We want a robot vacuum cleaner that also mops, for people in flats with hard floors, a few rugs and too little time. Plan on 200,000 a year. It sits in the middle of the market, so cost counts in every part, but it must not feel cheap. We mould and assemble household appliances ourselves. Our tools can have plain side slides but no collapsing cores, and the line works with hand screwdrivers and fits no threaded inserts.

It has to drive under furniture with 110 mm of room and turn on the spot in a 420 mm gap between chair legs. Dry, it should weigh no more than 3.6 kg. I want 0.3 m/s, 19 kPa of suction at the fan, half an hour at full power, and room for 0.25 litre of dust and 0.25 litre of water. Corners are what buyers complain about: with the body against both walls, no more than 15 mm of a square corner may stay unswept. It must map the home in the dark too, keep off stairs, notice when it touches something (also a low shelf edge), and keep going over rug edges and door bars.

People should be able to empty the dust without turning the robot over, and get hair out of the main brush without tools. The dock already exists. It gives 20 V and 1.5 A through two sprung contacts that point up, 79 mm apart and 72 mm behind the robot's front edge. An overnight charge, say eight hours, is fine.

**Design reasoning**

**What the floor and the furniture ask for**

I start from the weight: 3.2 kg estimated dry, the brief's 0.25 kg of water and some dust, together about 35 N. At 0.3 m/s that is 0.16 J in a collision. The leaf spring behind a bumper gives about 2 N over 4 mm, or 0.01 J, so a solid stop has to take the rest. Blocked suction of 19 kPa is the other real load. On a dust box lid of 176 x 61 mm it makes 204 N, inward.

**A round body and a brush that leaves it**

A square-fronted body would put the main brush nearer to corners. But its front corners must pass within 210 mm of the turning point. The caster's socket reaches 150 mm ahead of that point, which leaves a body at most 2 x √(210² - 150²) = 294 mm wide. The wheel modules either side of the roller already take 295 mm. So the body is round, 350 mm across. It turns about the wheel axis, 12 mm behind its centre, and sweeps 376 mm, as the window frame stands 1.2 mm out in front.

A round body leaves the corner 175 x 1.414 = 247 mm from its centre. With a side brush's hub inside the shell, 135 mm out, the corner is still 116 mm from the hub, and an 83 mm tip radius misses it by 33 mm. Bristles of 101 mm would meet the target, but the end of the roller's line on the floor is only 89 mm from the hub, and the roller would wind them in. A hub fixed 150 mm out, on the line to the corner, would just meet the target, with nothing in hand for worn or bent bristles. Fixed 160 mm out it would have that reserve, but its 42 mm ring would stand 6 mm outside the shell all the time. So the brush sits on an arm that swings out 40 degrees and reaches 243 mm.

A torsion spring pushes the arm out with 0.085 N m at the end of its swing, twice the brush's rated drag of 0.04 N m, so the arm still yields to a wall. A small gearmotor draws it in with a crank. At mid-stroke the pin presses with 5 N at 11 mm, or 0.055 N m; the gearmotor is rated at 0.08.

**Finding the way**

A camera is flatter, but fails in the dark. I take a bought laser scanner, which needs a clear view above the deck. The deck is at 80 mm and the turret at 97. A shelf edge between those heights passes over the bumper, so the turret's cap slides back 1.5 mm onto its own switch. The collar below it, which keeps water spilt on the deck from the scanner, is fixed and 3 mm high. Flush with the cap it would stop a shelf edge 80 to 83 mm up before the cap could move, so it stands 2 mm further back. The bumper floats, 4 mm straight back or 2.5 back and 2.5 aside, and the edge of the chassis floor stops it. Its two switches look outward at 33 degrees, so a slanting hit trips the one on its side. Four cliff sensors watch for stairs.

**Wheels that follow the floor**

Fixed wheels lose grip when the body rides up on a rug. A motor inside the wheel is no way out: it is 31 mm long and the wheel 22 mm wide. So each gearbox is itself a swing arm that turns about its motor's axis, and the 70 mm wheel can drop 26 mm. The spring pulls with 18.6 N on a 24 mm lever, which gives 18.6 x 24 / 59 = 7.6 N at the tyre, plus the module's own weight. That is less than half the dry weight, 16 N, so the arm rests on its upper stop and the mop stays pressed to the floor, unless roller, caster and pad carry too much; the load on each wheel has to be measured.

Four stages give 60 to 1. Rated torque is 0.15 N m a wheel, so both push with 2 x 0.15 / 0.035 = 8.6 N, a quarter of the weight. The peak of 0.6 N m puts 0.6 / 0.0132 = 45 N on a last-stage tooth. At 4 mm width, module 0.8 and a form factor of about 0.3, that is 47 MPa in acetal. I want no more, so the motor bridge limits the current to 0.7 A. With half the weight on one wheel, its ball bearing carries about 36 N, because the wheel overhangs it, which is little for a 688, with a static rating of more than 500 N.

**From the roller to the exhaust**

The roller has soft fins and bristle rows, and runs at 1,300 rpm from a 14 W motor through 6.9 to 1. Its housing floats on two trunnions, with 5.6 mm of travel at the roller. A silicone bellows joins it to the fixed dust box. The filter comes before the fan, so the fan stays clean. Suction pulls the dust box lid onto its gasket, and the latch only has to keep it shut at rest.

The box lifts straight up through a lid in the deck. The roller comes out from below when two finger latches free its guard.

**Water behind, battery in front**

Spinning mops would need two more drives where the tank belongs, so I use a flat pad on hook tape, fed by a small pump through four drip holes. Battery and scanner ahead of the wheel axis weigh 0.40 x 78 + 0.17 x 74 = 44 kg mm. Fan and water behind it weigh about 0.18 x 130 + 0.21 x 88 = 42. They nearly balance, and the caster and the pad carry the difference.

**What our shop makes**

At this volume almost everything is injection moulded: ABS for shells, ducts and tank, PC-ABS for gear cases, acetal and PA6 for the moulded gears. Walls are mostly 2 to 2.5 mm. Most faces have 0.6 to 1 degree of draft, and edges where the mould halves shut on each other lean 3 degrees. Most of the snap barbs that hold tank, mop holder and guard are formed through windows, which saves slides. Except in the motors, screws form their own thread in cored bosses. The charging pads and the bumper's leaf are stamped, most seals are die-cut or pressed in silicone, and the roller's pinion is turned and hobbed in brass. That no part needs a collapsing core isn't shown; our toolmakers have to go through each undercut first. Motors, fan, scanner, pump, sensors, battery and bearings are bought.

**Leads, assembly and service**

One main board lies over the battery. A plug fits only sockets with the same supplies on the same pins. The leads to the top cover have a loop that lets it be held 120 mm up while they are plugged in, and those to the charging pads let the bottom cover come 70 mm away.

The chassis carries everything. Wheel modules go in from above, the brush arm and the roller housing from below, then ducts, fan, pump and board. The top cover follows with its scanner, then the bumper, the battery and the bottom cover. Roller, brush, caster, tank, mop, dust box and the deck's lid come last.

**Check against the brief**

- Height: met, 97 mm, or 100 mm with the deeper tank. Turning gap: met, 376 mm over the shell with the brush arm drawn in; the soft bristles reach further and bend.
- Mass: 3.2 kg is an estimate, to be weighed.
- Speed: met, 82 rpm on 70 mm wheels is 0.3 m/s, and the motor's rated 5,600 rpm gives 93. The mop's drag on rough tiles is to be tested.
- Suction: met by the fan's rating; the loss up to the mouth is to be tested.
- Running time: met, 14.4 V x 5.2 Ah = 75 Wh, or 45 minutes at 100 W.
- Charging: 5.2 Ah at 1 A takes a little over five hours plus the tail. Met by calculation.
- Dust: met, about 0.33 litre after the inlet, filter and lid grips are taken off.
- Water: missed. Some 202 cm² at 12.7 mm depth is 0.256 litre, and the catch wells, finger grip and filler leave about 0.21. More depth would cost ground clearance or room inside. So before release the tank's roof and all that stands above it have to rise 3 mm, which gives 0.21 x 15.7 / 12.7 = 0.26 litre, to be checked by filling a first tank, as the 0.21 is an estimate; the robot then stands 100 mm high, still below the 110 mm of room.
- Corner: met by geometry, about 6 mm left with the shell on both walls.
- Mapping in the dark is provided for. So is touch sensing, also of a shelf edge 80 to 83 mm up, if the board is at least 11 mm thick and so reaches up to the turret's cap; a thinner one can pass under the cap unfelt and run into the fixed collar or the scanner's head. That is a miss: the collar still has to be made to slide with the cap, and the cap's front pillars have to move ahead of the head. Stairs are to be tested.
- Rug edges and door bars: rug edges are missed with the mop pad on, as told below; the rest is to be tested. The caster's roller is only 18 mm across, and the caster's body and the side brush's hub ride about 3.5 mm off the floor, so these set the limit at the front.
- Dust from above, and hair without tools: met for the main brush. The side brush has one screw.
- Dock: met, pads 79 mm apart and 72 mm behind the front.
- Cost: not costed; every part has to be priced at 200,000 a year before tools are ordered.

The model doesn't have the deeper tank yet: its tank roof and all that stands above it are still 3 mm lower. Wheel arms, roller and side brush keep their height over the floor, so their bearings and the roller's bellows have to be worked out anew for the higher chassis.

Besides the water and the thin shelf edge, one miss and one trade-off remain. The mop cannot lift, so the robot must avoid carpet while the pad is on, and relies on its carpet sensor for that. On such runs it can't cross rug edges as the brief asks. Either the holder gets a lift, or rugs wait for a run without the pad; I have to ask you which, and have no answer yet. The trade-off is that to change the battery, the side brush and its ring come off before the bottom cover's four screws.

design.py (build123d, millimetres) builds the pieces and their assembly, and ends with product, the parts list, where each made piece names the folder of its shop programs. Its other words: bodies: what moves as one, the first standing still; joins: how the copies of a body hold; joints: a tree, each at 0 in the pose drawn; stops: copies that meet at the end of a range; couples: gears, screws, belts and cables; followers: pushed along until they touch; rolls: how it runs on the floor; springs: their two ends; cables: drawn only; order: each copy with the way it comes from, and how far; show: about six seconds of the product at work; along: threaded on before the wire is fixed; bends: pressed aside as the other moves; limbs: a latch, tab or flap that bends as part of its piece; yearly: how many are made in a year; spec: the ratings, loads, sizes and flows of such a product; drives: what moves each axis; tools: tool points with their payload. Part 1 of 5:

FILE: design.py
"""Robot vacuum cleaner with laser scanner, swing-out side brush and flat mop. Front is -y, its left is +x."""

from functools import cache
from math import acos, asin, atan2, cos, degrees, dist, hypot, pi, radians, sin, sqrt, tan

from build123d import *


def toward(centre, radius, angle):
    return centre[0] + radius * cos(radians(angle)), centre[1] + radius * sin(radians(angle))


def on_rim(radius, bearing):
    """Bearings count from the front toward the robot's left."""
    return toward((0, 0), radius, bearing - 90)


def bearing(at):
    return degrees(atan2(at[0], -at[1]))


def both(*points):
    return [(side * x, y) for x, y in points for side in (1, -1)]


O = (0, 0)

# Mouldings and their screws
SHELL, WALL, RIB = 2.5, 2.0, 1.4
DRAFT, LOW_DRAFT, SHUT_OFF = 1.0, 0.6, 3.0  # the last on edges along which the mould's halves shut on each other
CORNER, RIB_CORNER = 1.0, 0.8  # radii of inside corners
BOSS, PILOT, CLEAR = 6.0, 2.4, 3.3  # for 2.9 mm thread-forming screws
SMALL_BOSS, SMALL_PILOT, SMALL_CLEAR = 4.4, 1.85, 2.6  # for 2.2 mm ones
CATCH_W, CATCH_WINDOW, CATCH_LEAN, CATCH_GAP, TIGHT = 7, 2.7, 0.25, 0.2, 0.04
# a barb is (depth, angle of its holding face, thickness of its arm)
TANK_BARB, MOP_BARB, GUARD_BARB = (0.9, 45, 1.5), (0.9, 58, 2.5), (0.7, 35, 1.5)  # each lets go at a pull of about 9, 10 and 17 N
BIN_LATCH, TANK_LATCH, GUARD_LATCH = (0.8, 90, 1.2), (0.9, 90, 1.3), (0.9, 90, 1.4)  # each has a tab, and a finger frees it with 3 to 7 N
GASKET_T, GASKET_GAP, GASKET_W = 1.5, 1.0, 3.2  # soft closed-cell foam, squeezed by a third
MAGNET_D, MAGNET_H, KEEPER_D, KEEPER_T = 5, 3, 8, 0.8

# Body
RADIUS, UNDER_Z, DECK_Z, TURRET_Z, EDGE_R, CAP_SKIRT = 175, 10, 80, 97, 5, 6.5
FLOOR_Z = 27
FLOOR_TOP, DECK_UNDER = FLOOR_Z + SHELL, DECK_Z - SHELL
FLOOR_R = RADIUS - SHELL - 0.3
GATE_FLAT_Y = FLOOR_R - 0.8  # at the rear of the chassis, so that the gate's scar stays clear of the cover
DISH_FLAT, DISH_BEND, DISH_R = 126, 60, 162
LEDGE_R, LEDGE_Z, FRONT_DECK_R, LIP_Y, LIP_INSET = 161, 76.8, 156, -8, 4.9
LEDGE_UNDER = LEDGE_Z - 2.3
COVER_BACK, COVER_SEAT = 63, 19
COVER_SCREWS = [(71, -97), (-91, -54), *both((138, 53))]
LABEL = (-51, 51, -82, -48.5)
RIM_SLOTS, SLOT_R, SLOT_SILL = [(14, 24), (-24, -8), (-36, -28)], 160.5, 22.2
ARM_NOTCH = (-59.2, -39)  # in the rim, for the side brush's arm; the wall ends square on either side
TOWERS, TOWER_Z = both((46, -148)), 68
DECK_POSTS, DECK_POST_D = both((52, -53)), 8.4  # on the battery bay: they carry the deck either side of the turret
REAR_SCREWS = (100, 122, 148, 212, 238, 260)

# Bumper and front window
BUMP, SWAY, BUMPER_Z, FLANGE_R = 4, 2.5, FLOOR_Z - 0.3, 157
BUMPER_END = -BUMP - 0.3
BUMP_WAYS = [(0, BUMP), *both((SWAY, SWAY))]  # how far it yields: straight back, or aslant to either side
BUMP_PEGS, BUMP_PEG_D = both((154, -38)), 3.6  # the spring centres them in V-shaped windows of the chassis
RIM_SCREW_R, STRIP_IN, STRIP_OUT = 170.3, 166.6, 174.5
STRIP_SCREWS, RIM_PIECE_SCREWS = (-39, 26, 62, 85), (-64, -72, -81)
STRIP_SPAN, RIM_PIECE_SPAN, REAR_SPAN = (-41, 88), (-88, -60), (90.5, 269.5)
RIM_GROOVE_R, RIM_GROOVE_DEPTH, RIM_STEP_R, RIM_STEP_ANGLE = (172.7, 173.4), 0.4, 171.5, 1.2  # the seam along the rim piece, and the step in its front end
WINDOW_Z, FRAME_W, FRAME_H, OPENING_W, OPENING_H = 50, 146, 34, 137, 30
PANE_W, PANE_H, PANE_Y = 68, 15, -164
BUMP_BEARING, BUMP_SWITCH_R = 33, 167.9  # the two switches look outward, so that a slanting hit trips only the one on its side
LEAF_T, LEAF_H, LEAF_Y, LEAF_FLAT, LEAF_ARM, LEAF_ANGLE, LEAF_BEND = 0.3, 6, -158, 12, 42, 8, 3
LEAF_TAB_W, LEAF_TAB_L, LEAF_TAB_BEND, LEAF_HOLE, LEAF_PRELOAD = 8, 7.5, 2, 5.5, 8  # the leaf presses with 1.6 N, and with 2.2 N where the switches trip
WALL_SENSOR, WALL_SENSOR_Z = (-155, -38), 42

# Underside fittings
CASTER, SOCKET_D, CASTER_D, CASTER_LOW, CASTER_RIM = (0, -113), 50, 46, 3.5, 22
CASTER_TRAIL, CASTER_ROLLER_D, CASTER_ROLLER_W, CASTER_ROOF, AXLE_SEAT = 8, 18, 18, 19.2, 15.5
STEM_D, STEM_BOSS_Z, STEM_TOP = 4, 37, 40.2
GRIP_RING_D, GRIP_RING_T, GRIP_RING_Z = 3.2, 0.8, (STEM_BOSS_Z + 0.1, STEM_BOSS_Z + 1.2)  # groove for an O-ring, over which the caster pulls out
PADS, PAD_W, PAD_L, PAD_T, PAD_TAB, PAD_TAB_W = both((39.5, -103)), 19, 22, 0.46, 8, 4.8
PAD_FLAT, PAD_BEND, PAD_DETENT, PAD_DETENT_D = PAD_L / 2 + 0.7, 0.5, 3.5, 1.4  # DIN 46244 tab 4.8 x 0.5: 7 mm stand free, with the detent hole 3.5 from the tip
CLIFFS = [((52, -134), 21), ((-55, -135), -21), ((-153.5, 3), 90), ((153.5, 3), 90)]
CLIFF_L, CLIFF_W, CLIFF_Z = 17, 8, 19
CARPET, CARPET_D = (-34, -138), 10
SIGHT, SIGHT_POSTS, SIGHT_Z = (0, -147), both((22, -147)), 42
SPEAKER_R, SPEAKER_BEARING, SPEAKER_Z, SPEAKER_D = 163, 132, 53, 28

# Gearboxes, each along its own x from the motor's axis; a stage is (module, pinion, wheel)
WHEEL_STAGES = [(0.5, 12, 32), (0.5, 15, 41), (0.6, 14, 42), (0.8, 12, 33)]
BRUSH_STAGES = WHEEL_STAGES[:3]
ROLLER_STAGES = [(0.8, 17, 41), (0.8, 13, 37)]
SHIFT, BACKLASH = 0.3, 0.16
CASE_FLOOR, CASE_JOINT, CASE_H, CASE_WALL, THRUST = 2.4, 9, 14, 2.2, 3.1
INNER_LAYER, OUTER_LAYER = (3.3, 6.3), (6.7, 10.7)
PIN_D, PIN_L, EAR_D, MOTOR_END_R = 2, 12, 7.2, 15.2
MOTOR_370 = dict(d=24.4, length=31, shaft=2, reach=6.5, pitch=17, screw=3, boss=6.4, flat=1.5, press=0)
MOTOR_385 = dict(d=27.7, length=38, shaft=2.3, reach=10.9, pitch=16, screw=2.5, boss=10, flat=None, press=0.014)
PIN_PRESS = 0.02


def axes(stages):
    return [sum(m * (a + b) / 2 for m, a, b in stages[:k]) for k in range(len(stages) + 1)]


def end_radius(stage):
    return stage[0] * (stage[2] / 2 + 1 - SHIFT) + 0.8 + CASE_WALL


WHEEL_AXES, BRUSH_AXES, ROLLER_AXES = axes(WHEEL_STAGES), axes(BRUSH_STAGES), axes(ROLLER_STAGES)
WHEEL_LOBES = [(0, MOTOR_END_R), (WHEEL_AXES[-1], end_radius(WHEEL_STAGES[-1]))]
BRUSH_LOBES = [(0, MOTOR_END_R - 0.6), (BRUSH_AXES[-1], end_radius(BRUSH_STAGES[-1]))]
ROLLER_LOBES = [(0, MOTOR_END_R), *zip(ROLLER_AXES[1:], map(end_radius, ROLLER_STAGES))]
WHEEL_EARS = [(15, 12.6), (15, -12.6), (WHEEL_AXES[-1] + 18.2, 0)]
BRUSH_EARS = [*WHEEL_EARS[:2], (BRUSH_AXES[-1] + 17.4, 0)]
ROLLER_EARS = [(9, 16), (9, -16), (38, 19.8), (38, -19.8)]

# Drive wheels
WHEEL_D, WHEEL_W, WHEEL_X, HUB_D, BLOCKS, BLOCK_H = 70, 22, 117, 60, 16, 2.6
ARM_Y, ARM_Z, ARM_X, DROP = -47, 45, 129.5, 28
ARM_TILT = degrees(asin((ARM_Z - WHEEL_D / 2) / WHEEL_AXES[-1]))
AXLE_Y = ARM_Y + WHEEL_AXES[-1] * cos(radians(ARM_TILT))
WELL_IN, WELL_STEP, WELL_OUT, WELL_FRONT, WELL_KNEE, WELL_BACK, WELL_WALL = 103.8, 131, 145, -65, 42, 50, 2.6
WELL_MOUTH = -37
SLEEVE_D, STUB_D, AXLE_D, AXLE_FLATS, AXLE_END = 28, 10, 8, 6, -17
HOOD_LOW, HOOD_HIGH, HOOD_SCREWS = 64, 73.5, [(122, -71.5), (96.5, 28), (152, 30)]
HOOD_TIES = [(122, WELL_FRONT - 1.6), (WELL_IN - 1.6, 28), (WELL_OUT + 1.6, 30)]
HORN_R, HORN_W, HORN_T, HORN_LEAN = 24.5, 8, 3.5, 12
SPRING_X, SPRING_Z, ANCHOR_Y, SPRING_D, SPRING_WIRE = ARM_X + CASE_JOINT + HORN_T / 2, 69, 20, 8.6, 0.9
SPRING_COILS, SPRING_STRETCH = 26, 34  # 18.6 N, or 7.6 N at each tyre, plus the module's own weight: the rest of the weight keeps the arms on their stops and presses the mop down
SPRING_FROM = ARM_Y - HORN_R * sin(radians(HORN_LEAN)) + HORN_W / 2 + 0.9
SWITCH_H, SWITCH_HOLES, SWITCH_TRAVEL = 5, [(0.35, -4.8), (-6.15, -4.8)], 2.5  # detector switch, from its plunger
SWITCH_NOSE, SWITCH_SPARE = 0.6, 0.7  # of the plunger when home, and the travel that is left at the stop
FINGER_R, FINGER_D = 20.8, 4  # on the wheel arm's horn: it trips the switch in the last 2.5 mm of the drop
DROP_SWITCH = (131.5, ARM_Y + FINGER_R * sin(radians(DROP - HORN_LEAN)) + FINGER_D / 2 + SWITCH_NOSE + SWITCH_SPARE)
BUMP_SWITCH_Z = FLOOR_TOP + 3

# Roller
ROLLER_D, ROLLER_Z, ROLLER_HALF, CORE_D, CORE_WALL = 50, 25, 70.5, 25.4, 2
FINS, FIN_TWIST, TUFTS, SKIN_D = 6, 48, 30, CORE_D + 2
FIN_ROOT, FIN_TIP = (CORE_D / 2 - 1, 1.1), 0.6  # radius and half the thickness; half the thickness at the tip
CHAMBER_R, CHAMBER_LEFT, CHAMBER_RIGHT, DRIVE_X = 26.7, 72.5, -81, 75
DRIVE_TILT = 49.5  # of the gearbox from the horizontal
FLOAT_Y, FLOAT_Z, FLOAT, TRUNNION_D, LUG_X = -54, 16, (-1.5, 4.5), 5, (73, 80)  # at 0 the roller lies on the floor by its weight
FLANGE_Z, FLANGE_FRONT, FLANGE_BACK = FLOAT_Z - 1, -42, 42
SPOUT_W, SPOUT_H, SPOUT_Z, SPOUT_Y = 72, 19, 44, 31
REST_X, BAY_BACK, CAP_SCREW_Y, CAP_SEAT_Z = 63, 35, FLOAT_Y - 8.3, 21
FOLD_DEPTH, FOLD_WALL, FOLDS, CUFF_L = 4.5, 0.7, (SPOUT_Y, SPOUT_Y + 4.5, SPOUT_Y + 7.5), 8
INLET_Y, INLET_LEAN, INLET_HALF, INLET_T, INLET_RIM, INLET_R = 45.5, 10, 43, 2.4, 6, 1.2  # the leaning frame that holds the bellows
NECK, SEAL_FLANGE, SEAL_LIP, SEAL_SQUEEZE = 1.6, 1.2, 3.2, 0.4  # the filter's foam seal pushes the box further onto the lip
NECK_RIM, NECK_SQUEEZE = 3.5, 0.25  # flange and sleeve of the frame inside the bellows
INLET_FOOT = INLET_Y + (SPOUT_Z - FLOOR_TOP) * tan(radians(INLET_LEAN))
NICHE_BACK = INLET_T + SEAL_FLANGE + SEAL_LIP - SEAL_SQUEEZE
SQUARE, CAP_W, CAP_X, PLUG_GROOVE = 6, 15, (-72, -85), 1.2
GUARD_HALF, GUARD_Y, GUARD_Z, MOUTH_HALF, MOUTH_Y, TEETH_X = 102, 43, 4.5, 72, 30, (-38, 0, 38)
LIP_H, LIP_T, LIP_LOW = 12, 0.8, 0.2
GUARD_CATCHES, GUARD_ROOT = [((56, -36.5), 0), ((-56, -36.5), 180)], GUARD_Z + 4.8
GUARD_LATCHES, LATCH_SPAN, LATCH_TOP, LATCH_ROOM = [((52, 37.2), 0), ((-52, 37.2), 180)], 8, 25, 18

# Side brush
BRUSH_PIVOT, BRUSH_HOME, BRUSH_SWING, BRUSH_ARM_Z = (-78, -108), 137, 40, 26.4
BRUSH = toward(BRUSH_PIVOT, BRUSH_AXES[-1], BRUSH_HOME)
BRUSH_HUB_D, BRUSH_HUB_Z, BRUSH_STALK, BRUSH_TIP, BRUSH_ANGLE = 34, (3.6, 6.6), 42, 83, 235
STALK_SEAT = BRUSH_HUB_Z[0] + 1.2
SHOE_D, SHOE_Z, NECK_D, SHOE_SCREW_ANGLE, POST_AF, POST_END = 42, 7, 15, 33, 5, 6.5
ARM_RIM_R, ARM_KEEPERS = 17.8, [toward(BRUSH_PIVOT, 20.6, a) for a in (65, 245)]  # two washers under this rim keep the arm in the chassis
WASHER, WASHER_TOP = (2.7, 8, 0.8), BRUSH_ARM_Z - CASE_JOINT - 0.2
CRANK_REACH, CRANK_ANGLE, CRANK_THROW, CRANK_PIN, CRANK_Z, BRACKET_Z = 32, 150, 11, 5, 32, 40
CRANK = toward(BRUSH_PIVOT, CRANK_REACH, CRANK_ANGLE)
CRANK_HALF = degrees(acos(CRANK_THROW / CRANK_REACH))
CAM_ANGLE = CRANK_ANGLE - (90 - CRANK_HALF) - degrees(asin(CRANK_PIN / 2 / sqrt(CRANK_REACH**2 - CRANK_THROW**2)))
BRACKET_POSTS = [(-123, -85), (-111, -111)]
COIL_R, COIL_WIRE, COIL_PITCH, COIL_Z, COLLAR_Z, PEG_D = 15.4, 1.2, 1.5, 30.5, 37.2, 4.2
COIL_ARM_LEG, COIL_FIXED_LEG = 11, 39  # the lower one presses on the arm's peg near its root, the upper one on a post of the main board
COIL_PRELOAD = 118  # degrees with the arm drawn in: 0.13 N m there, and 0.085 N m swung out, twice the brush's rated drag
PEG_R, PEG_ANGLE = hypot(*BRUSH_EARS[0]), BRUSH_HOME + degrees(atan2(BRUSH_EARS[0][1], BRUSH_EARS[0][0]))
PEG_LAG = degrees(acos((COIL_R + COIL_WIRE / 2 + PEG_D / 2) / PEG_R))
COIL_POST, BOARD_POST_D = (-40, -98), 7.2
POST_R, POST_ANGLE = dist(COIL_POST, BRUSH_PIVOT), degrees(atan2(COIL_POST[1] - BRUSH_PIVOT[1], COIL_POST[0] - BRUSH_PIVOT[0]))
POST_LAG = degrees(acos((COIL_R + COIL_WIRE / 2 + BOARD_POST_D / 2) / POST_R))
COIL_START = PEG_ANGLE + PEG_LAG
COIL_TURN = 4 * 360 + POST_ANGLE - POST_LAG - COIL_START

# Battery and main board
BATTERY_L, BATTERY_W, BATTERY_Y, BAY_ROOF = 133, 37, -66, 50.4
BATTERY_Z = UNDER_Z + WALL + BATTERY_W / 2
BOARD, BOARD_CORNER, BOARD_Z, BOARD_T = (-56, 84, -136, -50), 2, 56.5, 1.6
BOARD_HOLES, BOARD_REST = [(-50, -120), COIL_POST, (76, -56), (76, -122), (0, -131)], (-42, -55)
KEYS, KEY_D, KEY_PEGS, KEY_LOW = [(-18, -120), (0, -120), (18, -120)], 11, both((29, -120)), 63.4
LEAD_HOLE, PAD_LEADS, BATTERY_PLUG = (-79, -73), both((32, -96)), (-72, 20)
SOCKETS = {
    "battery": (-47, -66.5), "fan": (-47, -82), "right wheel": (-51.5, -99), "right drop": (-51.5, -110.5),
    "side brush": (-50, -131.5), "arm": (-38.5, -131.5), "right bump": (-28, -131.5), "right front cliff": (-20, -131.5), "carpet": (-11, -131.5),
    "wall": (-40, -124), "right cliff": (-31, -124), "obstacle": (10, -131.5), "dock": (20, -131), "left front cliff": (29.5, -131.5), "left bump": (73, -131.5),
    "turret": (45, -65), "scanner": (50.5, -65), "scanner motor": (56.5, -65), "roller": (66, -55), "dust box": (73, -90), "mop": (73, -98.5),
    "left drop": (79.5, -65), "left wheel": (79.5, -77), "left cliff": (79.5, -90), "pump": (79.5, -98.5), "speaker": (79.5, -107),
}
PINOUT = {  # only sockets with the same pin-out take the same plug; None is a pin left empty to key it
    "battery": ("VH", "BAT", "NTC", "GND"), "fan": ("VH", "GND", "VM", "FAN_PWM", "FAN_SPEED"), "dock": ("XH", "DOCK", None, "GND"), "roller": ("XH", "VM", "ROLLER_M"),
    "left wheel": ("PH", "LEFT_M2", "LEFT_M1", "GND", "+3V3", "LEFT_A", "LEFT_B"), "right wheel": ("PH", "RIGHT_M1", "RIGHT_M2", "GND", "+3V3", "RIGHT_A", "RIGHT_B"),
    "arm": ("PH", "ARM_M1", "ARM_M2", "GND", "+3V3", "ARM_A"), "side brush": ("PH", None, "BRUSH_M1", "BRUSH_M2"), "pump": ("PH", "+5V", "PUMP_M"), "scanner motor": ("PH", "+5V", "SCAN_M"),
    "speaker": ("PicoBlade", "SPK1", "SPK2"), "scanner": ("PicoBlade", "+5V_LASER", "GND", "SCAN_DATA"), "obstacle": ("ZH", "+5V_LASER", "GND", "SIGHT_TX", "SIGHT_RX"),
    **{name: ("ZH", "+3V3", "GND", name.upper().replace(" ", "_")) for name in SOCKETS if name.endswith(("cliff", "wall", "carpet", "box", "mop"))},
    **{name: ("ZH", name.upper().replace(" ", "_"), "GND") for name in SOCKETS if name.endswith(("bump", "drop", "turret"))},
}
PLUGS = {"VH": (3.96, 1.8), "XH": (2.5, 1.4), "PH": (2.0, 1.0), "ZH": (1.5, 0.8), "PicoBlade": (1.25, 0.8)}  # JST and Molex series: pitch, diameter of a lead
BATTERY_LEAD_D = 2.4  # AWG 16, with which a VH plug carries the fuse's 10 A
SIDE_ENTRY_Z = 4.5  # the tall VH plugs lie flat, and go in over the board's right edge


def socket_angle(name):
    """Sockets within 15 mm of the board's front edge or 8 mm of its rear edge lie along x, the others along y."""
    return -90 if BOARD[2] + 15 < SOCKETS[name][1] < BOARD[3] - 8 else 0


# Scanner and lid
SCANNER, SCANNER_Z, HEAD_D, TURRET_D, BELT_Z, BELT_D, PULLEY_R = (0, -62), (66, 72), 54, 76, 73.6, 1.5, 4.6
MOTOR_300, PULLEY_LOW = dict(shaft=2, flat=1.5), BELT_Z - 1.25
SCANNER_LUGS = [toward(O, 39, a) for a in range(25, 360, 90)]
SCANNER_MOTOR = toward(O, 48, 146)
PILLARS, PILLAR_D, TURRET_PIN_D = [toward(SCANNER, 32.2, a) for a in (30, 150, 210, 330)], 5.8, 4.6
TURRET_BUMP, TURRET_RING_Z, TURRET_FINGER, TURRET_PRELOAD = 1.5, (DECK_UNDER - 1.8, DECK_UNDER - 0.2), (16, -24), 0.3  # the switch's spring holds the cap forward
TURRET_COLLAR = (SCANNER[0], SCANNER[1] + TURRET_BUMP + 0.5)  # further back than the cap slides, so that a shelf edge moves the cap first
TURRET_SWITCH, TURRET_SWITCH_TOP = (TURRET_FINGER[0], TURRET_FINGER[1] + SWITCH_NOSE + SWITCH_TRAVEL - TURRET_PRELOAD), DECK_UNDER - 3.2
LID_HALF, LID_R, HINGE_Y, HINGE_X, HINGE_D, LID_OPEN, SEAT_SCREW = 94, 158, 28, 80, 3, 157.8, 8  # open, the lid lies on the turret
LID_MAGNETS, MAGNET_GAP, LID_GRIP_Y, SCOOP_Z = both((32, 146)), 0.5, 77, 70.5

# Dust box and air path
BIN_HALF, BIN_FRONT, BIN_BACK, BIN_TOP = 88, 42, 103, 73
NICHE_HALF, NICHE_Z, BIN_LATCH_W, BIN_LATCH_WINDOW, BIN_TAB = INLET_HALF + 3, 64, 14, 1.7, 3.5  # the inlet's frame stands in the niche, so the box fits one way only
BIN_LID_Z, DUCT_FOOT = BIN_TOP + GASKET_GAP, FLOOR_TOP + GASKET_GAP
FILTER_W, FILTER_H, FILTER_Z, FILTER_SEAL_W, FILTER_SEAL_T, FLAP_T = 106, 28, 52, 3.5, 3, 0.1
BIN_HINGE, BIN_HINGE_X, KNUCKLE_R, KNUCKLE_W = (BIN_BACK + 3.2, BIN_LID_Z), 72, 2.5, 5.4
BIN_LIFT, BIN_OPEN, BIN_LATCH_TURN = 60, 140, 5
BIN_MAGNET, HALL_SENSORS, HALL_SIZE, HALL_Z = (72.7, 47.5), [(72.7, 38.6), (80, 109)], (9, 6), FLOOR_TOP - 0.5  # for dust box and mop holder
DUCT_FRONT, DUCT_HALF, DUCT_DECK, DUCT_TOP = 104.6, 61, 42, 73
DUCT_SCREWS, LOW_BOSS = both((38, 119)), FLOOR_TOP + 6
FAN, FAN_D, FAN_Z, FAN_EYE, NOZZLE, NOZZLE_W, NOZZLE_H = (0, 141.5), 56, 43.6, 26, (127, 53), 18, 15
FAN_SCREWS = [toward(FAN, 33, a) for a in (25, 155, 330)]
EXHAUST_X, EXHAUST_FLARE, CRADLE_X, VENTS = (-30, -36, -96), 3, -86, range(100, 136, 5)

# Tank, pump and mop
TANK_X, TANK_FRONT, TANK_TOP, TANK_STEP = (-92, 114), 46, FLOOR_Z - 0.3, 15
TANK_WELLS = [((98, 71), 20, 26), ((80, 108), 13, 14), ((-78, 108), 13, 14), ((0, 146), 13, 12)]
TANK_LATCHES, TANK_LATCH_Z = [((93, TANK_WELLS[0][0][1]), 0)], 16
GRIP, FILLER, FILLER_D = (-50, 79), (-40, 135), 16
PLUG_TAB, PLUG_TETHER, PLUG_PEG_D = 21, 25, 4
PUMP, PUMP_D, PUMP_TOP, HOSE_SPAN, HOSE_ANGLES, PUMP_EARS = (58, 125.5), 22, 56, (5, 23), (10, 125), (-35, 145)
PORTS, SPIGOT_TOP = [toward(PUMP, HOSE_SPAN[1], a) for a in HOSE_ANGLES], 40
HOSE_BORE, HOSE_D = 3, 6  # thick-walled, so that it does not kink
SLEEVE_BORE, SLEEVE_OUT, SLEEVE_L, NIPPLE_D, NIPPLE_L = 4, 8, 4.5, 4.4, 2.8  # of the tank's ports, squeezed by an eighth
CUP_LOW = TANK_TOP - SLEEVE_L - 1.5
MOP_FRONT, MOP_R, MOP_T, MOP_SQUEEZE, MOP_EAR, MOP_RAMP, MOP_RAMP_X = 96, 171, 4, 1, (-151, 76), 7, (-119, 134)
DRIPS, DRIP_D, DRIP_Y = (-66, -22, 22, 66), 1.2, 127.5  # so narrow that each pulse of the pump fills the gutter and feeds all four
TAPE_L, TAPE_W, MOP_MAGNET, MOP_MAGNET_Z = 78, 14, (80, 107.4), 21
TAPES = [*(((x, MOP_FRONT + 10.5), 0) for x in (-80, 0, 80)), *((on_rim(155, 180 + a), a) for a in (17, -17))]
TANK_CATCHES = [((x, y - l / 2 + CATCH_GAP), 270) for (x, y), _, l in TANK_WELLS[1:3]]
MOP_CATCHES = [((x, y + way * (l / 2 - CATCH_GAP - 0.1)), 90 * way) for ((x, y), _, l), way in zip(TANK_WELLS[1:], (1, 1, -1))]


# ---------------------------------------------------------------- sketches and features


def poly(*points, r=0):
    face = Face(Wire.make_polygon([(x, y, 0) for x, y in points]))
    face = face if face.normal_at().Z > 0 else -face
    return Sketch() + (face.fillet_2d(r, face.vertices()) if r else face)


def rect(x0, x1, y0, y1, r=0):
    return poly((x0, y0), (x1, y0), (x1, y1), (x0, y1), r=r)


def plate(centre, w, l, r=0):
    return rect(centre[0] - w / 2, centre[0] + w / 2, centre[1] - l / 2, centre[1] + l / 2, r)


def discs(d, *centres):
    return Sketch() + [Face(Wire.make_circle(d / 2)).moved(Location(c)) for c in centres or [O]]


def link(p, r, q, s):
    """Two circles and the tangents between them."""
    way, open_by = degrees(atan2(q[1] - p[1], q[0] - p[0])), degrees(acos((r - s) / hypot(q[0] - p[0], q[1] - p[1])))
    a, b, c, d = toward(p, r, way + open_by), toward(p, r, way - open_by), toward(q, s, way - open_by), toward(q, s, way + open_by)
    edges = [Edge.make_three_point_arc(a, toward(p, r, way + 180), b), Edge.make_line(b, c), Edge.make_three_point_arc(c, toward(q, s, way), d), Edge.make_line(d, a)]
    return Sketch() + Face(Wire(edges))


def stadium(centre, length, width, angle=0):
    return link(toward(centre, (length - width) / 2, angle + 180), width / 2, toward(centre, (length - width) / 2, angle), width / 2)


def sector(centre, r0, r1, a0, a1):
    arc = lambda r, p, q: Edge.make_three_point_arc(*(toward(centre, r, a) for a in (p, (p + q) / 2, q)))
    side = lambda a, p, q: Edge.make_line(toward(centre, p, a), toward(centre, q, a))
    return Sketch() + Face(Wire([arc(r1, a0, a1), side(a1, r1, r0), arc(r0, a1, a0), side(a0, r0, r1)]))


def rim_band(r0, r1, span):
    return sector(O, r0, r1, span[0] - 90, span[1] - 90)


def grown(sketch, by):
    """The outline moved outward by so much."""
    return Sketch() + [Face(f.outer_wire().offset_2d(by, kind=Kind.INTERSECTION)) for f in sketch.faces()] if by else sketch


def rounded(sketch, r):
    face = sketch.face()
    return Sketch() + face.fillet_2d(r, face.vertices())


def mirrored(sketch):
    return sketch + sketch.mirror(Plane.YZ)


def turned_to(sketch, centre, angle):
    return sketch.moved(Location(centre, angle))


def prism(sketch, z0, z1, draft=DRAFT, on=Plane.XY):
    """The sketch at height z0, drawn to z1; it narrows on the way by the draft."""
    way, solids = Vector(0, 0, 1 if z1 > z0 else -1), []
    for face in sketch.faces():
        solid = Solid.extrude(face.moved(Location((0, 0, z0))), (0, 0, z1 - z0))
        if draft:
            solid = solid.draft([f for f in solid.faces() if abs(f.normal_at().Z) < 0.5], Plane((0, 0, z0), z_dir=way), draft)
        solids.append(solid.moved(on.location))
    return solids[0] if len(solids) == 1 else Compound(solids)


def pad(sketch, z0, z1, draft=DRAFT, on=Plane.XY):
    add(prism(sketch, z0, z1, draft, on))


def pocket(sketch, z0, z1, draft=DRAFT, on=Plane.XY):
    add(prism(sketch, z0, z1, draft, on), mode=Mode.SUBTRACT)


def holes(d, centres, z0, z1, on=Plane.XY):
    pocket(discs(d, *centres), z0, z1, 0, on)


def cored(d, centres, mouth, end, on=Plane.XY):
    """Holes that tapered pins leave in a moulding."""
    pocket(discs(d, *centres), mouth, end, LOW_DRAFT, on)


def spun(profile, at=O, on=Plane.XY):
    """A sketch of radius and height, revolved about the upright through a point."""
    return Solid.revolve(profile.face().moved(Plane.XZ.location), 360, Axis.Z).moved(on.location * Location(at))


def eased(sketch, r, *corners):
    face = sketch.face()
    return Sketch() + face.fillet_2d(r, [face.vertices().sort_by_distance((*c, 0))[0] for c in corners])


def edges_at(shape, z):
    return shape.edges().filter_by(lambda edge: all(abs((edge @ share).Z - z) < 0.001 for share in (0, 0.5, 1)))


def corners(shape, inside=True):
    """The edges at which two faces make a sharp inside corner, or else an outside one."""
    turns = {}
    for face in shape.faces():
        for edge in face.edges():
            normal = face.normal_at(edge @ 0.5)
            turns.setdefault(edge, []).append((normal, normal.cross(edge % 0.5)))
    return ShapeList(edge for edge, sides in turns.items() if len(sides) == 2 and sides[0][1].dot(sides[1][0]) * (1 if inside else -1) > 0.8)


def rounded_room(room, opening):
    """A hollow to cut out of a piece, with its corners rounded but for those at the height of its opening."""
    room = room.solid()
    return room.fillet(CORNER, corners(room, inside=False) - edges_at(room, opening))


def barb_heights(root, hold, barb):
    """Where a barb's holding face leaves the arm, and where it ends."""
    depth, ramp, _ = barb
    slope = (1 if hold > root else -1) * tan(radians(90 - ramp))
    return hold - CATCH_GAP * slope, hold + (depth - CATCH_GAP) * slope


def catch(at, angle, root, hold, barb, tab=0, width=CATCH_W):
    """A snap arm from height root, whose barb points along the angle and holds at height hold; a latch goes on as a finger tab."""
    s, (foot, tip), (depth, _, arm) = 1 if hold > root else -1, barb_heights(root, hold, barb), barb
    end = [(-0.3, tip + tab * s), (-arm - 0.05, tip + tab * s)] if tab else [(0.4 - arm, tip + 1.6 * s)]
    profile = poly((-CATCH_LEAN, root), (0, foot), (depth, tip), (depth - 0.02, tip + 0.35 * s), (-0.2, tip + 1.6 * s), *end, (-arm - CATCH_LEAN, root))
    return (prism(profile, -width, width, 0, Plane.XZ) & prism(plate(O, 8, width), root, hold + (3 + tab) * s, SHUT_OFF)).moved(Location(at, angle))


def catch_windows(catches, width=CATCH_W, window=CATCH_WINDOW):
    """The openings through which the mould reaches the barbs."""
    return Sketch() + [turned_to(rect(-CATCH_LEAN, window, -width / 2 - 0.3, width / 2 + 0.3), at, angle) for at, angle in catches]


def teeth(module, count, shift, gap_at_180=False):
    """Involute spur teeth, 20 degrees."""
    pitch = module * count / 2
    base, tip, root = pitch * cos(radians(20)), pitch + module * (1 + shift), pitch - module * (1.25 - shift)
    involute = lambda r: tan(acos(base / r)) - acos(base / r)
    half = lambda r: degrees((pi / 2 + 2 * shift * tan(radians(20)) - BACKLASH / 2) / count + involute(pitch) - involute(max(r, base)))
    low, edges = max(root, base), []
    flank = (low, (low + tip) / 2, tip)
    for k in range(count):
        a = (180 + 180 / count) * gap_at_180 + 360 * k / count
        edges += [Edge.make_three_point_arc(*(toward(O, r, a + s * half(r)) for r in flank)) for s in (-1, 1)]
        edges.append(Edge.make_line(toward(O, tip, a - half(tip)), toward(O, tip, a + half(tip))))
        edges.append(Edge.make_line(toward(O, root, a + half(low)), toward(O, root, a + 360 / count - half(low))))
        if low > root:
            edges += [Edge.make_line(toward(O, root, a + s * half(low)), toward(O, low, a + s * half(low))) for s in (-1, 1)]
    face = Face(Wire(edges))
    return Sketch() + (face if face.normal_at().Z > 0 else -face)


def hexagon(across):
    return poly(*(toward(O, across / sqrt(3), a) for a in range(0, 360, 60)))


FRONT = Plane.XZ  # sketches in x and z; heights count toward the front
SIDE = Plane.YZ  # sketches in y and z; heights count along x
INLET = Plane(Pos(0, INLET_Y, SPOUT_Z) * Rot(INLET_LEAN, 0, 0) * Pos(0, 0, -SPOUT_Z) * FRONT.location)  # as FRONT, from the front face of the inlet's frame


# ---------------------------------------------------------------- skin


@cache
def skin(inset=0.0, low=BUMPER_Z):
    """The drum that bumper and top cover are cut from."""
    radius = lambda z: RADIUS - inset - (z - BUMPER_Z) * tan(radians(LOW_DRAFT))
    corner = (radius(DECK_Z - inset), DECK_Z - inset)
    profile = poly((0, low), (radius(low), low), corner, (0, corner[1]))
    return spun(eased(profile, EDGE_R - inset, corner) if -0.1 < inset < EDGE_R else profile).rotate(Axis.Z, 90)


@cache
def dish(inset=0.0, top=FLOOR_Z):
    """The underside: flat in the middle, and curving up to the rim."""
    centre, bend, rim = (DISH_FLAT, UNDER_Z + DISH_BEND), DISH_BEND - inset, DISH_R - inset
    sweep_to = degrees(asin((rim - DISH_FLAT) / bend))
    start, middle, end = (toward(centre, bend, a - 90) for a in (0, sweep_to / 2, sweep_to))
    corners = [end, (rim + (top - end[1]) * tan(radians(DRAFT)), top), (0, top), (0, start[1]), start]
    return spun(Sketch() + Face(Wire([Edge.make_three_point_arc(start, middle, end), *(Edge.make_line(p, q) for p, q in zip(corners, corners[1:]))]))).rotate(Axis.Z, 90)


def brush_arm_plan(swing, more):
    """The side brush's arm seen from above, so far swung out."""
    return turned_to(grown(gearbox_plan(BRUSH_LOBES), more) + discs(EAR_D + 2 * more, *BRUSH_EARS), BRUSH_PIVOT, BRUSH_HOME + swing)


def brush_arm_sweep(more):
    """All that the arm passes over: one arc round its end ear, and the arm swung right out."""
    reach, last = BRUSH_EARS[2][0], BRUSH_HOME + BRUSH_SWING + 1
    return brush_arm_plan(BRUSH_SWING + 1, more) + sector(BRUSH_PIVOT, 10, reach + EAR_D / 2 + more + 0.2, BRUSH_HOME - 4, last + 1.5)


def brush_track(width):
    """The way that a round piece on the side brush's axis takes."""
    inner, outer = ([toward(BRUSH_PIVOT, BRUSH_AXES[-1] + s * width / 2, BRUSH_HOME + k * 1.1 * BRUSH_SWING) for k in range(3)] for s in (-1, 1))
    arcs = [Edge.make_three_point_arc(*points) for points in (outer, inner[::-1], (inner[0], toward(BRUSH, width / 2, BRUSH_HOME - 90), outer[0]))]
    return Sketch() + Face(Wire([arcs[0], Edge.make_line(outer[2], inner[2]), *arcs[1:]]))


def sensor_funnels(inset):
    """Recesses of the cliff and carpet sensors, each with a tube up to the chassis."""
    shapes = []
    for at, angle in CLIFFS:
        mouth = stadium(at, CLIFF_L + 1 + 2 * inset, CLIFF_W + 1 + 2 * inset, angle)
        if inset > 1 and abs(at[0]) > 100:  # the side tubes join the wheel well and the rim
            shapes.append(prism(plate(at, 21, CLIFF_L + 1 + 2 * inset + 0.6), 8, FLOOR_Z + 2))
        shapes += [prism(mouth, CLIFF_Z, 8, -24 if abs(at[0]) < 100 else -8), prism(mouth, CLIFF_Z, FLOOR_Z + 2)]
    mouth = discs(CARPET_D + 0.8 + 2 * inset, CARPET)
    shared = turned_to(plate(O, 42 + 2 * inset, 21 + 2 * inset, 8 + inset), (-47, -135.5), -17)
    return shapes + [prism(mouth, CLIFF_Z + 1, 8, -22), prism(mouth, CLIFF_Z + 1, FLOOR_Z + 2), prism(shared, 15.6 + inset, 8, -20)]


@cache
def cover_body(inset=0.0):
    """The bottom cover as a solid; with an inset, the room inside it."""
    top = FLOOR_Z + bool(inset)
    edge = [(WELL_IN, -45), (WELL_IN, WELL_MOUTH), (WELL_OUT, WELL_MOUTH), (WELL_OUT, WELL_KNEE), (WELL_STEP, WELL_KNEE), (WELL_STEP, COVER_BACK), (190, COVER_BACK), (190, -190)]
    plan = eased(poly(*edge, *((-x, y) for x, y in edge[::-1])), 7, *both(edge[0]))
    out = toward(BRUSH_PIVOT, BRUSH_AXES[-1], BRUSH_HOME + BRUSH_SWING)
    with BuildPart() as body:
        add(dish(inset, top))
        fairing = link(toward(BRUSH_PIVOT, 3, 200), 21 - inset, ((BRUSH[0] + out[0]) / 2 - 8, (BRUSH[1] + out[1]) / 2), 35 - inset)
        add(prism(fairing, UNDER_Z + 0.1 + inset, 24, -42) & prism(discs(2 * (DISH_R - inset) - 0.5), UNDER_Z, top, -LOW_DRAFT))
        if not inset:  # crescent that shields the side brush's carrier
            mound = eased(poly((0, 7.9), (23, 7.9), (31, UNDER_Z + 0.6), (32, 16), (0, 16)), 20, (23, 7.9))
            add(spun(mound, (BRUSH[0] + 3, BRUSH[1] + 3)) - prism(brush_track(SHOE_D + 1.3), 7, 20, LOW_DRAFT))
        add(prism(grown(plan, -inset), FLOOR_Z + 1, 0), mode=Mode.INTERSECT)
        pocket(discs(SOCKET_D + 2 * inset, CASTER), 8, FLOOR_Z + 2)
        for funnel in sensor_funnels(inset):
            add(funnel, mode=Mode.SUBTRACT)
        pocket(discs(6.8 + 2 * inset, *COVER_SCREWS), 7, COVER_SEAT + inset)
    return body.part


def trunnion_rib(side):
    return sorted((side * (LUG_X[1] + 0.4), side * (LUG_X[1] + 3.4)))


def cover_notches():
    """Ways through the cover's walls for the brush arm, the wheel arms, the roller housing's lugs and the bumper's tongues, and the slots in its rim."""
    notch = lambda plan, sill: prism(plan, FLOOR_Z + 1, sill, SHUT_OFF)
    return [
        *(prism(plan, UNDER_Z + 0.1 + WALL, FLOOR_Z + 1, -SHUT_OFF) for plan in (brush_arm_sweep(1), rim_band(DISH_R - 4, DISH_R + 2, ARM_NOTCH))),
        notch(mirrored(rect(WELL_STEP - 3, WELL_OUT - 0.2, WELL_MOUTH - 4, WELL_MOUTH + 0.6)), 15.5),
        notch(mirrored(rect(LUG_X[0] - 1.5, LUG_X[1] + 1.5, -49, -43)), FLANGE_Z - 1.5),
        notch(Sketch() + [rim_band(DISH_R - 6, DISH_R + 2, (bearing(at) - 3, bearing(at) + 3)) for at in BUMP_PEGS], BUMPER_Z - SHELL - 0.3),
        notch(Sketch() + [rim_band(DISH_R - 3, DISH_R + 2, span) for span in RIM_SLOTS], SLOT_SILL),
    ]


def make_bottom_cover():
    with BuildPart() as cover:
        add(cover_body())
        add(cover_body(WALL), mode=Mode.SUBTRACT)
        pocket(brush_track(NECK_D + 1.4), 7, FLOOR_Z + 1, LOW_DRAFT)
        add(cover_notches(), mode=Mode.SUBTRACT)
        pocket(Sketch() + [rim_band(SLOT_R, DISH_R + 2, (start + 0.2, end - 0.2)) for start, end in RIM_SLOTS], SLOT_SILL, SLOT_SILL - 2, 0)  # each sill ends in a blunt edge
        pad(discs(4.6, BRUSH_PIVOT), UNDER_Z + 1, BRUSH_ARM_Z - CASE_H + 1.2)
        pocket(rect(*LABEL, r=5), UNDER_Z - 1, UNDER_Z + 0.4)
        pocket(Sketch() + [plate(at, PAD_W + 5, PAD_L + 5, 5) for at in PADS], UNDER_Z - 1, UNDER_Z + 0.5)
        pocket(Sketch() + [plate((x, y + s * (PAD_FLAT + 0.4)), PAD_TAB_W + 0.2, 1.2) for x, y in PADS for s in (1, -1)], UNDER_Z, UNDER_Z + 3, 0)
        holes(CLEAR, COVER_SCREWS, UNDER_Z, FLOOR_Z)
        fillet(corners(cover.part).filter_by_position(Axis.Z, UNDER_Z + 1, UNDER_Z + 8).filter_by(lambda edge: edge.length > 50), CORNER)
    return cover.part


def well_plan(more=0.0):
    return grown(poly((WELL_IN, WELL_FRONT), (WELL_OUT, WELL_FRONT), (WELL_OUT, WELL_KNEE), (WELL_STEP, WELL_KNEE), (WELL_STEP, WELL_BACK), (WELL_IN, WELL_BACK)), more)


def saddles():
    """Round the two trunnions of the left wheel arm."""
    return [prism(discs(SLEEVE_D + 0.4, (ARM_Y, ARM_Z)), WELL_IN - 4, WELL_IN + 2, 0, SIDE), prism(discs(STUB_D + 0.3, (ARM_Y, ARM_Z)), WELL_OUT - 2, WELL_OUT + 4, 0, SIDE)]


def corner_tubs(inset, top):
    """The rear corners of the underside, either side of the tank."""
    corner = lambda x: poly((x, WELL_BACK + 1), (WELL_STEP - 0.5, WELL_BACK + 1), (WELL_STEP - 0.5, COVER_BACK + 0.5), (190, COVER_BACK + 0.5), (190, 180), (x, 180))
    plan = grown(corner(TANK_X[1] + 0.6), -inset) + grown(corner(0.6 - TANK_X[0]), -inset).mirror(Plane.YZ)
    tubs = [(s & dish(inset, top)).solid() for s in prism(plan, top, 0).solids()]
    return [rounded_room(tub, top) for tub in tubs] if inset else tubs


def switch_places(at, side, way):
    """The screw holes of a microswitch whose plunger stands at a point and looks along y."""
    return [(at[0] + side * x, at[1] + way * y) for x, y in SWITCH_HOLES]


BUMP_SWITCH_SCREWS = [on_rim(hypot(*p), side * BUMP_BEARING + bearing(p)) for side in (1, -1) for p in switch_places((0, -BUMP_SWITCH_R), side, -1)]
TURRET_SWITCH_SCREWS = switch_places(TURRET_SWITCH, 1, -1)
TRUNNION_SCREWS = [(sum(trunnion_rib(side)) / 2, CAP_SCREW_Y) for side in (1, -1)]
PUMP_SCREWS = [toward(PUMP, 15, a) for a in PUMP_EARS]
WALL_SENSOR_SCREW = (WALL_SENSOR[0], WALL_SENSOR[1] + 11)
LEAF_SCREW, LEAF_SEAT = (0, LEAF_Y + LEAF_HOLE), FLOOR_TOP + LEAF_H + LEAF_TAB_BEND
BUMPER_SCREWS = [on_rim(RIM_SCREW_R, a) for a in STRIP_SCREWS + RIM_PIECE_SCREWS]
SKIRT_SCREWS = [on_rim(RIM_SCREW_R - 0.8, a) for a in REAR_SCREWS]


def yielding(radius):
    """What stays clear of a circle of the bumper, wherever that is pushed."""
    plan = discs(2 * radius)
    for way in BUMP_WAYS:
        plan &= discs(2 * radius, way)
    return plan


def peg_window(at):
    side, back = SWAY + 0.2, BUMP + 0.2
    ways = poly(O, (side, side), (side, back), (-side, back), (-side, side))
    return turned_to(Sketch() + Face(ways.face().outer_wire().offset_2d(BUMP_PEG_D / 2)), at, 0)


def boss_notch(angle):
    inward = max(-x * sin(radians(angle)) + y * cos(radians(angle)) for x, y in BUMP_WAYS)
    return turned_to(rect(RIM_SCREW_R - SMALL_BOSS / 2 - inward - 0.4, RADIUS, -SMALL_BOSS / 2 - BUMP - 0.4, SMALL_BOSS / 2 + BUMP + 0.4), O, angle - 90)


def inlet_plan():
    return prism(rect(-INLET_HALF, INLET_HALF, BAY_BACK, 60), FLOOR_TOP, 70, SHUT_OFF)


def inlet_frame():
    frame = prism(rect(-50, 50, 20, SPOUT_Z + SPOUT_H / 2 + INLET_RIM) - plate((0, SPOUT_Z), SPOUT_W + 2 * NECK, SPOUT_H + 2 * NECK, INLET_R), 0, -INLET_T, 0, INLET)
    return frame & inlet_plan()


def well_guides(wells, more, root, end):
    """Pairs of ribs that centre the tank by the sides of its wells, with a lead-in of 1 mm."""
    knee, ribs = end + (1.8 if end < root else -1.8), []
    for at, w, l in wells:
        plan = plate(at, w + 2 * more, l + 2 * more, 1.5 + more)
        post = prism(plan, root, end, LOW_DRAFT) & (prism(grown(plan, 0.5), root, knee, 0) + prism(plate(at, w + 2 * more + 0.1, l + 2 * more + 0.1), knee, end, 29))
        ribs += (post - prism(plate(at, w + 2 * more - 4, 30), root, end, -LOW_DRAFT)).solids()
    return ribs


def battery_bay(wall=0.0):
    """The room for the battery; with a wall, the bay as a solid."""
    with BuildPart() as bay:
        pad(grown(plate((0, BATTERY_Y), BATTERY_L + 1.6, BATTERY_W + 1.2, 1.5), wall), FLOOR_TOP if wall else FLOOR_Z, BAY_ROOF + wall, LOW_DRAFT)
        fillet(edges_at(bay, BAY_ROOF + wall), CORNER + wall)
    return bay.part

def make_chassis():
    roller_bay = rect(-88, 91, -44.6, BAY_BACK, 3) - plate((0, BATTERY_Y), BATTERY_L + 9, BATTERY_W + 8.2) + rect(-93, -80, -10, 10, 2)
    with BuildPart() as chassis:
        pad((yielding(RADIUS - SHELL - 0.05) & rect(-190, 190, -190, 0)) + (discs(2 * FLOOR_R) & rect(-190, 190, 0, GATE_FLAT_Y)), FLOOR_Z, FLOOR_TOP, 0)  # its front edge stops the bumper
        add(corner_tubs(0, FLOOR_Z))
        fillet(edges_at(chassis, FLOOR_Z).filter_by(Axis.Y).sort_by(SortBy.LENGTH)[-2:], CORNER)  # either side of the tank
        # wheel wells, battery bay, dust box bay and roller bay
        pad(mirrored(rounded(well_plan(WELL_WALL), CORNER + WALL)), FLOOR_TOP, ARM_Z)
        add(battery_bay(2.2))
        pad(mirrored(rect(BIN_HALF + 0.5, BIN_HALF + 2.9, BIN_FRONT - 4, BIN_BACK + 4)), FLOOR_TOP, LEDGE_UNDER - 0.2, LOW_DRAFT)
        pad(mirrored(rect(BIN_HALF - 10, BIN_HALF + 1.5, BIN_FRONT - 1.6, BIN_FRONT + 0.4)), FLOOR_TOP, 50, LOW_DRAFT)
        pad(mirrored(rect(DUCT_HALF + 2, DUCT_HALF + 12, BIN_BACK - 0.2, BIN_BACK + 2)), FLOOR_TOP, 50, LOW_DRAFT)
        # stiffening ribs and cable guides
        pad(Sketch() + [rim_band(160.5, 162.3, span) for span in ((38, 58), (140, 166), (194, 218))], FLOOR_TOP, 37)
        pad(rect(20, 21.8, -128, -86.5) + rect(-21.8, -20, -128, -86.5) + rect(69, 101.5, -78, -76.2), FLOOR_TOP, 37)
        fillet(corners(chassis.part) & edges_at(chassis, FLOOR_TOP), CORNER)
        add(corner_tubs(WALL + 0.2, FLOOR_TOP + CORNER), mode=Mode.SUBTRACT)
        pocket(mirrored(rounded(well_plan(), CORNER)), FLOOR_Z - 0.01, ARM_Z + 1, -LOW_DRAFT)
        add(saddles() + [s.mirror(Plane.YZ) for s in saddles()], mode=Mode.SUBTRACT)
        add(battery_bay(), mode=Mode.SUBTRACT)
        add(inlet_frame())
        fillet(edges_at(chassis, FLOOR_TOP).sort_by_distance((0, INLET_FOOT + INLET_T, FLOOR_TOP))[0], CORNER)
        pocket(roller_bay + rect(-55, 55, BAY_BACK - 1, 41.5) + rect(-INLET_HALF, INLET_HALF, BAY_BACK, INLET_FOOT), FLOOR_Z, FLOOR_TOP, 0)
        # cradle and stop of the exhaust duct
        pad(rect(CRADLE_X, CRADLE_X + 2, NOZZLE[0] - 8, NOZZLE[0] + 8), FLOOR_TOP, NOZZLE[1] - NOZZLE_H / 2 - 1.8 - (EXHAUST_X[1] - CRADLE_X) * tan(radians(EXHAUST_FLARE)))
        pad(rect(EXHAUST_X[2] - 2.2, EXHAUST_X[2] - 0.3, NOZZLE[0] + 2, NOZZLE[0] + 10), FLOOR_TOP, NOZZLE[1] - NOZZLE_H / 2 - 3, LOW_DRAFT)  # keeps the exhaust duct on the fan
        # posts, cored from below
        pad(discs(BOARD_POST_D, *BOARD_HOLES), FLOOR_TOP, BOARD_Z, LOW_DRAFT)
        pad(discs(10.4, *TOWERS), FLOOR_TOP, TOWER_Z, LOW_DRAFT)
        pad(discs(3, BOARD_REST), BAY_ROOF + 1, BOARD_Z)
        pad(discs(DECK_POST_D, *DECK_POSTS), BAY_ROOF + 2.2, DECK_UNDER, LOW_DRAFT)
        cored(DECK_POST_D - 3.8, DECK_POSTS, BAY_ROOF, DECK_UNDER - WALL)
        pocket(discs(4.2, *BOARD_HOLES), FLOOR_Z, BOARD_Z - 10.5, LOW_DRAFT)
        pocket(discs(7.2, *TOWERS), FLOOR_Z, TOWER_Z - 2.5, LOW_DRAFT)
        holes(CLEAR, TOWERS, TOWER_Z - 3, TOWER_Z)
        cored(PILOT, BOARD_HOLES, BOARD_Z, BOARD_Z - 9)
        # screw bosses
        pad(mirrored(Sketch() + [link(at, 1.1, wall, 1.1) for at, wall in zip(HOOD_SCREWS, HOOD_TIES)]), FLOOR_TOP, ARM_Z - 0.5)
        bosses = [(both(*HOOD_SCREWS), ARM_Z), (SIGHT_POSTS, SIGHT_Z), ([WALL_SENSOR_SCREW], WALL_SENSOR_Z), (BRACKET_POSTS, BRACKET_Z), (DUCT_SCREWS + PUMP_SCREWS, LOW_BOSS), (FAN_SCREWS, FAN_Z), ([LEAF_SCREW], LEAF_SEAT)]
        for centres, top in bosses:
            pad(discs(BOSS + 0.3, *centres), FLOOR_TOP, top)
            cored(PILOT, centres, top, max(top - 9, FLOOR_Z))
            if top - 9 > FLOOR_Z:
                cored(3.2, centres, FLOOR_Z, top - 9)
        pad(discs(BOSS + 0.3, *COVER_SCREWS), FLOOR_Z, COVER_SEAT + WALL)
        cored(PILOT, COVER_SCREWS, COVER_SEAT + WALL, FLOOR_TOP)
        pad(discs(SMALL_BOSS + 0.4, *BUMP_SWITCH_SCREWS), FLOOR_TOP, BUMP_SWITCH_Z)
        cored(SMALL_PILOT, BUMP_SWITCH_SCREWS, BUMP_SWITCH_Z, FLOOR_Z)
        holes(SMALL_CLEAR, SKIRT_SCREWS, FLOOR_Z, FLOOR_TOP)
        # caster bearing, baffle that the speaker sticks to, water spigots
        pad(discs(8.6, CASTER), FLOOR_TOP, STEM_BOSS_Z)
        cored(STEM_D + 0.36, [CASTER], FLOOR_Z, STEM_BOSS_Z)
        pocket(discs(STEM_D + 1.3, CASTER), FLOOR_Z, FLOOR_Z + 1, 30)
        baffle = prism(rect(SPEAKER_R, SPEAKER_R + 2.3, -16, 16), FLOOR_TOP, SPEAKER_Z + 10, LOW_DRAFT) - prism(link((0, SPEAKER_Z), 10, (0, DECK_Z), 11), 150, 170, 0, SIDE)
        add(baffle.rotate(Axis.Z, SPEAKER_BEARING - 90))
        pad(discs(4.2, *PORTS), FLOOR_TOP, SPIGOT_TOP, LOW_DRAFT)
        nipple_end = TANK_TOP - NIPPLE_L
        pad(discs(NIPPLE_D + 0.04, *PORTS), FLOOR_Z, nipple_end + 1, LOW_DRAFT)
        pad(discs(NIPPLE_D - 0.04, *PORTS), nipple_end + 1, nipple_end, 16)
        cored(2.2, PORTS, nipple_end, SPIGOT_TOP)
        # sensor pockets and lead ways
        pocket(Sketch() + [stadium(at, CLIFF_L + 0.2, CLIFF_W + 0.2, angle) for at, angle in CLIFFS] + discs(CARPET_D + 0.2, CARPET), FLOOR_Z, FLOOR_TOP, 0)
        pocket(plate(LEAD_HOLE, 10, 15, 2), FLOOR_Z, FLOOR_TOP, 0)  # passes the battery's plug
        holes(6, PAD_LEADS, FLOOR_Z, FLOOR_TOP)
        pocket(Sketch() + [plate(at, HALL_SIZE[0] + 0.3, HALL_SIZE[1] + 0.3) for at in HALL_SENSORS], FLOOR_TOP + CORNER, HALL_Z, 0)
        # side brush: bearing of the arm, windows of its cam rib and spring peg
        holes(SLEEVE_D + 0.4, [BRUSH_PIVOT], FLOOR_Z, FLOOR_TOP)
        rib_way = sector(BRUSH_PIVOT, 17.6, 37, CAM_ANGLE, CAM_ANGLE + BRUSH_SWING) + turned_to(rect(17.4, 37, -2.5, 0.5), BRUSH_PIVOT, CAM_ANGLE)
        pin_way = sector(CRANK, CRANK_THROW - 3.2, CRANK_THROW + 3.2, CRANK_ANGLE + 90, CRANK_ANGLE + 270)
        pocket(rib_way + pin_way + sector(BRUSH_PIVOT, 17, 22.2, PEG_ANGLE - 8.5, PEG_ANGLE + BRUSH_SWING + 8.5), FLOOR_Z, FLOOR_TOP, 0)
        for centres, low in ((ARM_KEEPERS, WASHER_TOP), (TRUNNION_SCREWS, CAP_SEAT_Z)):
            pad(discs(SMALL_BOSS + 0.6, *centres), FLOOR_Z, low, LOW_DRAFT)
            cored(SMALL_PILOT, centres, low, FLOOR_Z + 0.5)
        # upper halves of the roller housing's bearings
        half = TRUNNION_D / 2 + 0.15
        seat = poly((FLOAT_Y - 2.4, FLOOR_Z), (FLOAT_Y - 2.25, FLOAT_Z + half), (FLOAT_Y + half, FLOAT_Z + half), (FLOAT_Y + half + 0.05, FLOAT_Z - 2.3), (FLOAT_Y + 4.8, FLOAT_Z - 2.3), (FLOAT_Y + 5, FLOOR_Z))
        for side in (1, -1):
            pad(seat, *trunnion_rib(side), 0, SIDE)
        # bumper: room for its bosses, windows of its pegs, wall that backs its spring
        pocket(Sketch() + [*map(boss_notch, STRIP_SCREWS + RIM_PIECE_SCREWS), *map(peg_window, BUMP_PEGS)], FLOOR_Z, FLOOR_TOP, 0)
        pad(rect(-LEAF_FLAT, LEAF_FLAT, LEAF_Y, LEAF_Y + 1.8), FLOOR_TOP, FLOOR_TOP + LEAF_H, LOW_DRAFT)
        # guides, catches and release latch of the tank
        add(well_guides(TANK_WELLS[1:3], -0.2, FLOOR_Z, TANK_STEP - 1.5))
        pocket(catch_windows(TANK_CATCHES + TANK_LATCHES), FLOOR_Z, FLOOR_TOP, 0)
        add([catch(at, angle, FLOOR_Z, TANK_STEP, TANK_BARB) for at, angle in TANK_CATCHES])
        add(catch(*TANK_LATCHES[0], FLOOR_Z, TANK_LATCH_Z, TANK_LATCH, tab=TANK_LATCH_Z - UNDER_Z))
    return chassis.part


def wall_bosses(centres, low):
    """Screw bosses that run up the inside of the drum."""
    plan = Sketch() + [link(at, SMALL_BOSS / 2, toward(at, 3.5, degrees(atan2(at[1], at[0]))), SMALL_BOSS / 2 - 0.6) for at in centres]
    return [s & skin(1.0) for s in prism(plan, low, DECK_Z, -LOW_DRAFT).solids()]


def window_plan(w, h, r):
    return plate((0, WINDOW_Z), w, h, r)


def wall_window():
    return plate((WALL_SENSOR[1] - 1.5, WALL_SENSOR_Z + 5), 13, 8, 3)


def end_crease(side):
    """The line that crosses an end face of the bumper, from its outer edge at the foot to its inner edge under the shoulder."""
    rise = DECK_Z - EDGE_R - 2 - BUMPER_Z
    lean = rise * tan(radians(LOW_DRAFT))
    return Vector(side * (RADIUS - 0.2), BUMPER_END, BUMPER_Z), Vector(side * (RADIUS - SHELL - lean), BUMPER_END - lean, BUMPER_Z + rise)


def end_relief(side):
    """Inside that line the end face has its draft the other way, so that the mould parts along it."""
    foot, head = end_crease(side)
    across = Vector(-side * SHELL, -1, 0)
    face = Face(Wire.make_polygon([p + way * across for p, way in ((foot - (head - foot) * 0.02, -0.5), (foot - (head - foot) * 0.02, 2), (head + (head - foot) * 0.02, 2), (head + (head - foot) * 0.02, -0.5))]))
    return Solid.extrude(face, (0, 4, 0))


def make_bumper():
    with BuildPart() as bumper:
        add(skin())
        add(skin(SHELL, BUMPER_Z - 1), mode=Mode.SUBTRACT)
        holes(2 * FLANGE_R, [O], DECK_UNDER - 1, DECK_Z)
        add(prism(rect(-190, 190, -190, BUMPER_END), BUMPER_Z, DECK_Z + 1, LOW_DRAFT), mode=Mode.INTERSECT)
        add([end_relief(side) for side in (1, -1)], mode=Mode.SUBTRACT)
        add(wall_bosses(BUMPER_SCREWS, BUMPER_Z))
        cored(SMALL_PILOT, BUMPER_SCREWS, BUMPER_Z, BUMPER_Z + 8)
        pocket(window_plan(OPENING_W, OPENING_H, 5), 145, 180, 0, FRONT)
        pocket(wall_window(), -180, -160, 0, SIDE)
    return bumper.part


def rim_strip(span, screws, top, peg=None):
    plan = rounded(rim_band(STRIP_IN, STRIP_OUT, span), 1.5)
    with BuildPart() as strip:
        pad(plan + link(peg, 3.4, on_rim(RIM_SCREW_R, bearing(peg)), 3.4) if peg else plan, top, top - SHELL, 2)
        if peg:  # on a tongue that reaches in under the chassis
            pad(discs(BUMP_PEG_D, peg), top, FLOOR_TOP, LOW_DRAFT)
            pad(discs(BUMP_PEG_D - 0.06, peg), FLOOR_TOP, FLOOR_TOP + 0.8, 35)
        holes(SMALL_CLEAR, screws, top - SHELL, top)
    return strip.part


def make_bumper_strip():
    return rim_strip(STRIP_SPAN, BUMPER_SCREWS[: len(STRIP_SCREWS)], BUMPER_Z, BUMP_PEGS[0])


def make_rim_piece():
    (rear, front), under = RIM_PIECE_SPAN, BUMPER_Z - SHELL
    with BuildPart() as piece:
        add(rim_strip(RIM_PIECE_SPAN, BUMPER_SCREWS[len(STRIP_SCREWS) :], BUMPER_Z, BUMP_PEGS[1]))
        pocket(rim_band(*RIM_GROOVE_R, (rear - 1, front + 1)), under, under + RIM_GROOVE_DEPTH, 0)
        pocket(rim_band(RIM_STEP_R, RADIUS, (front - RIM_STEP_ANGLE, front + 1)), under, BUMPER_Z, 0)
    return piece.part
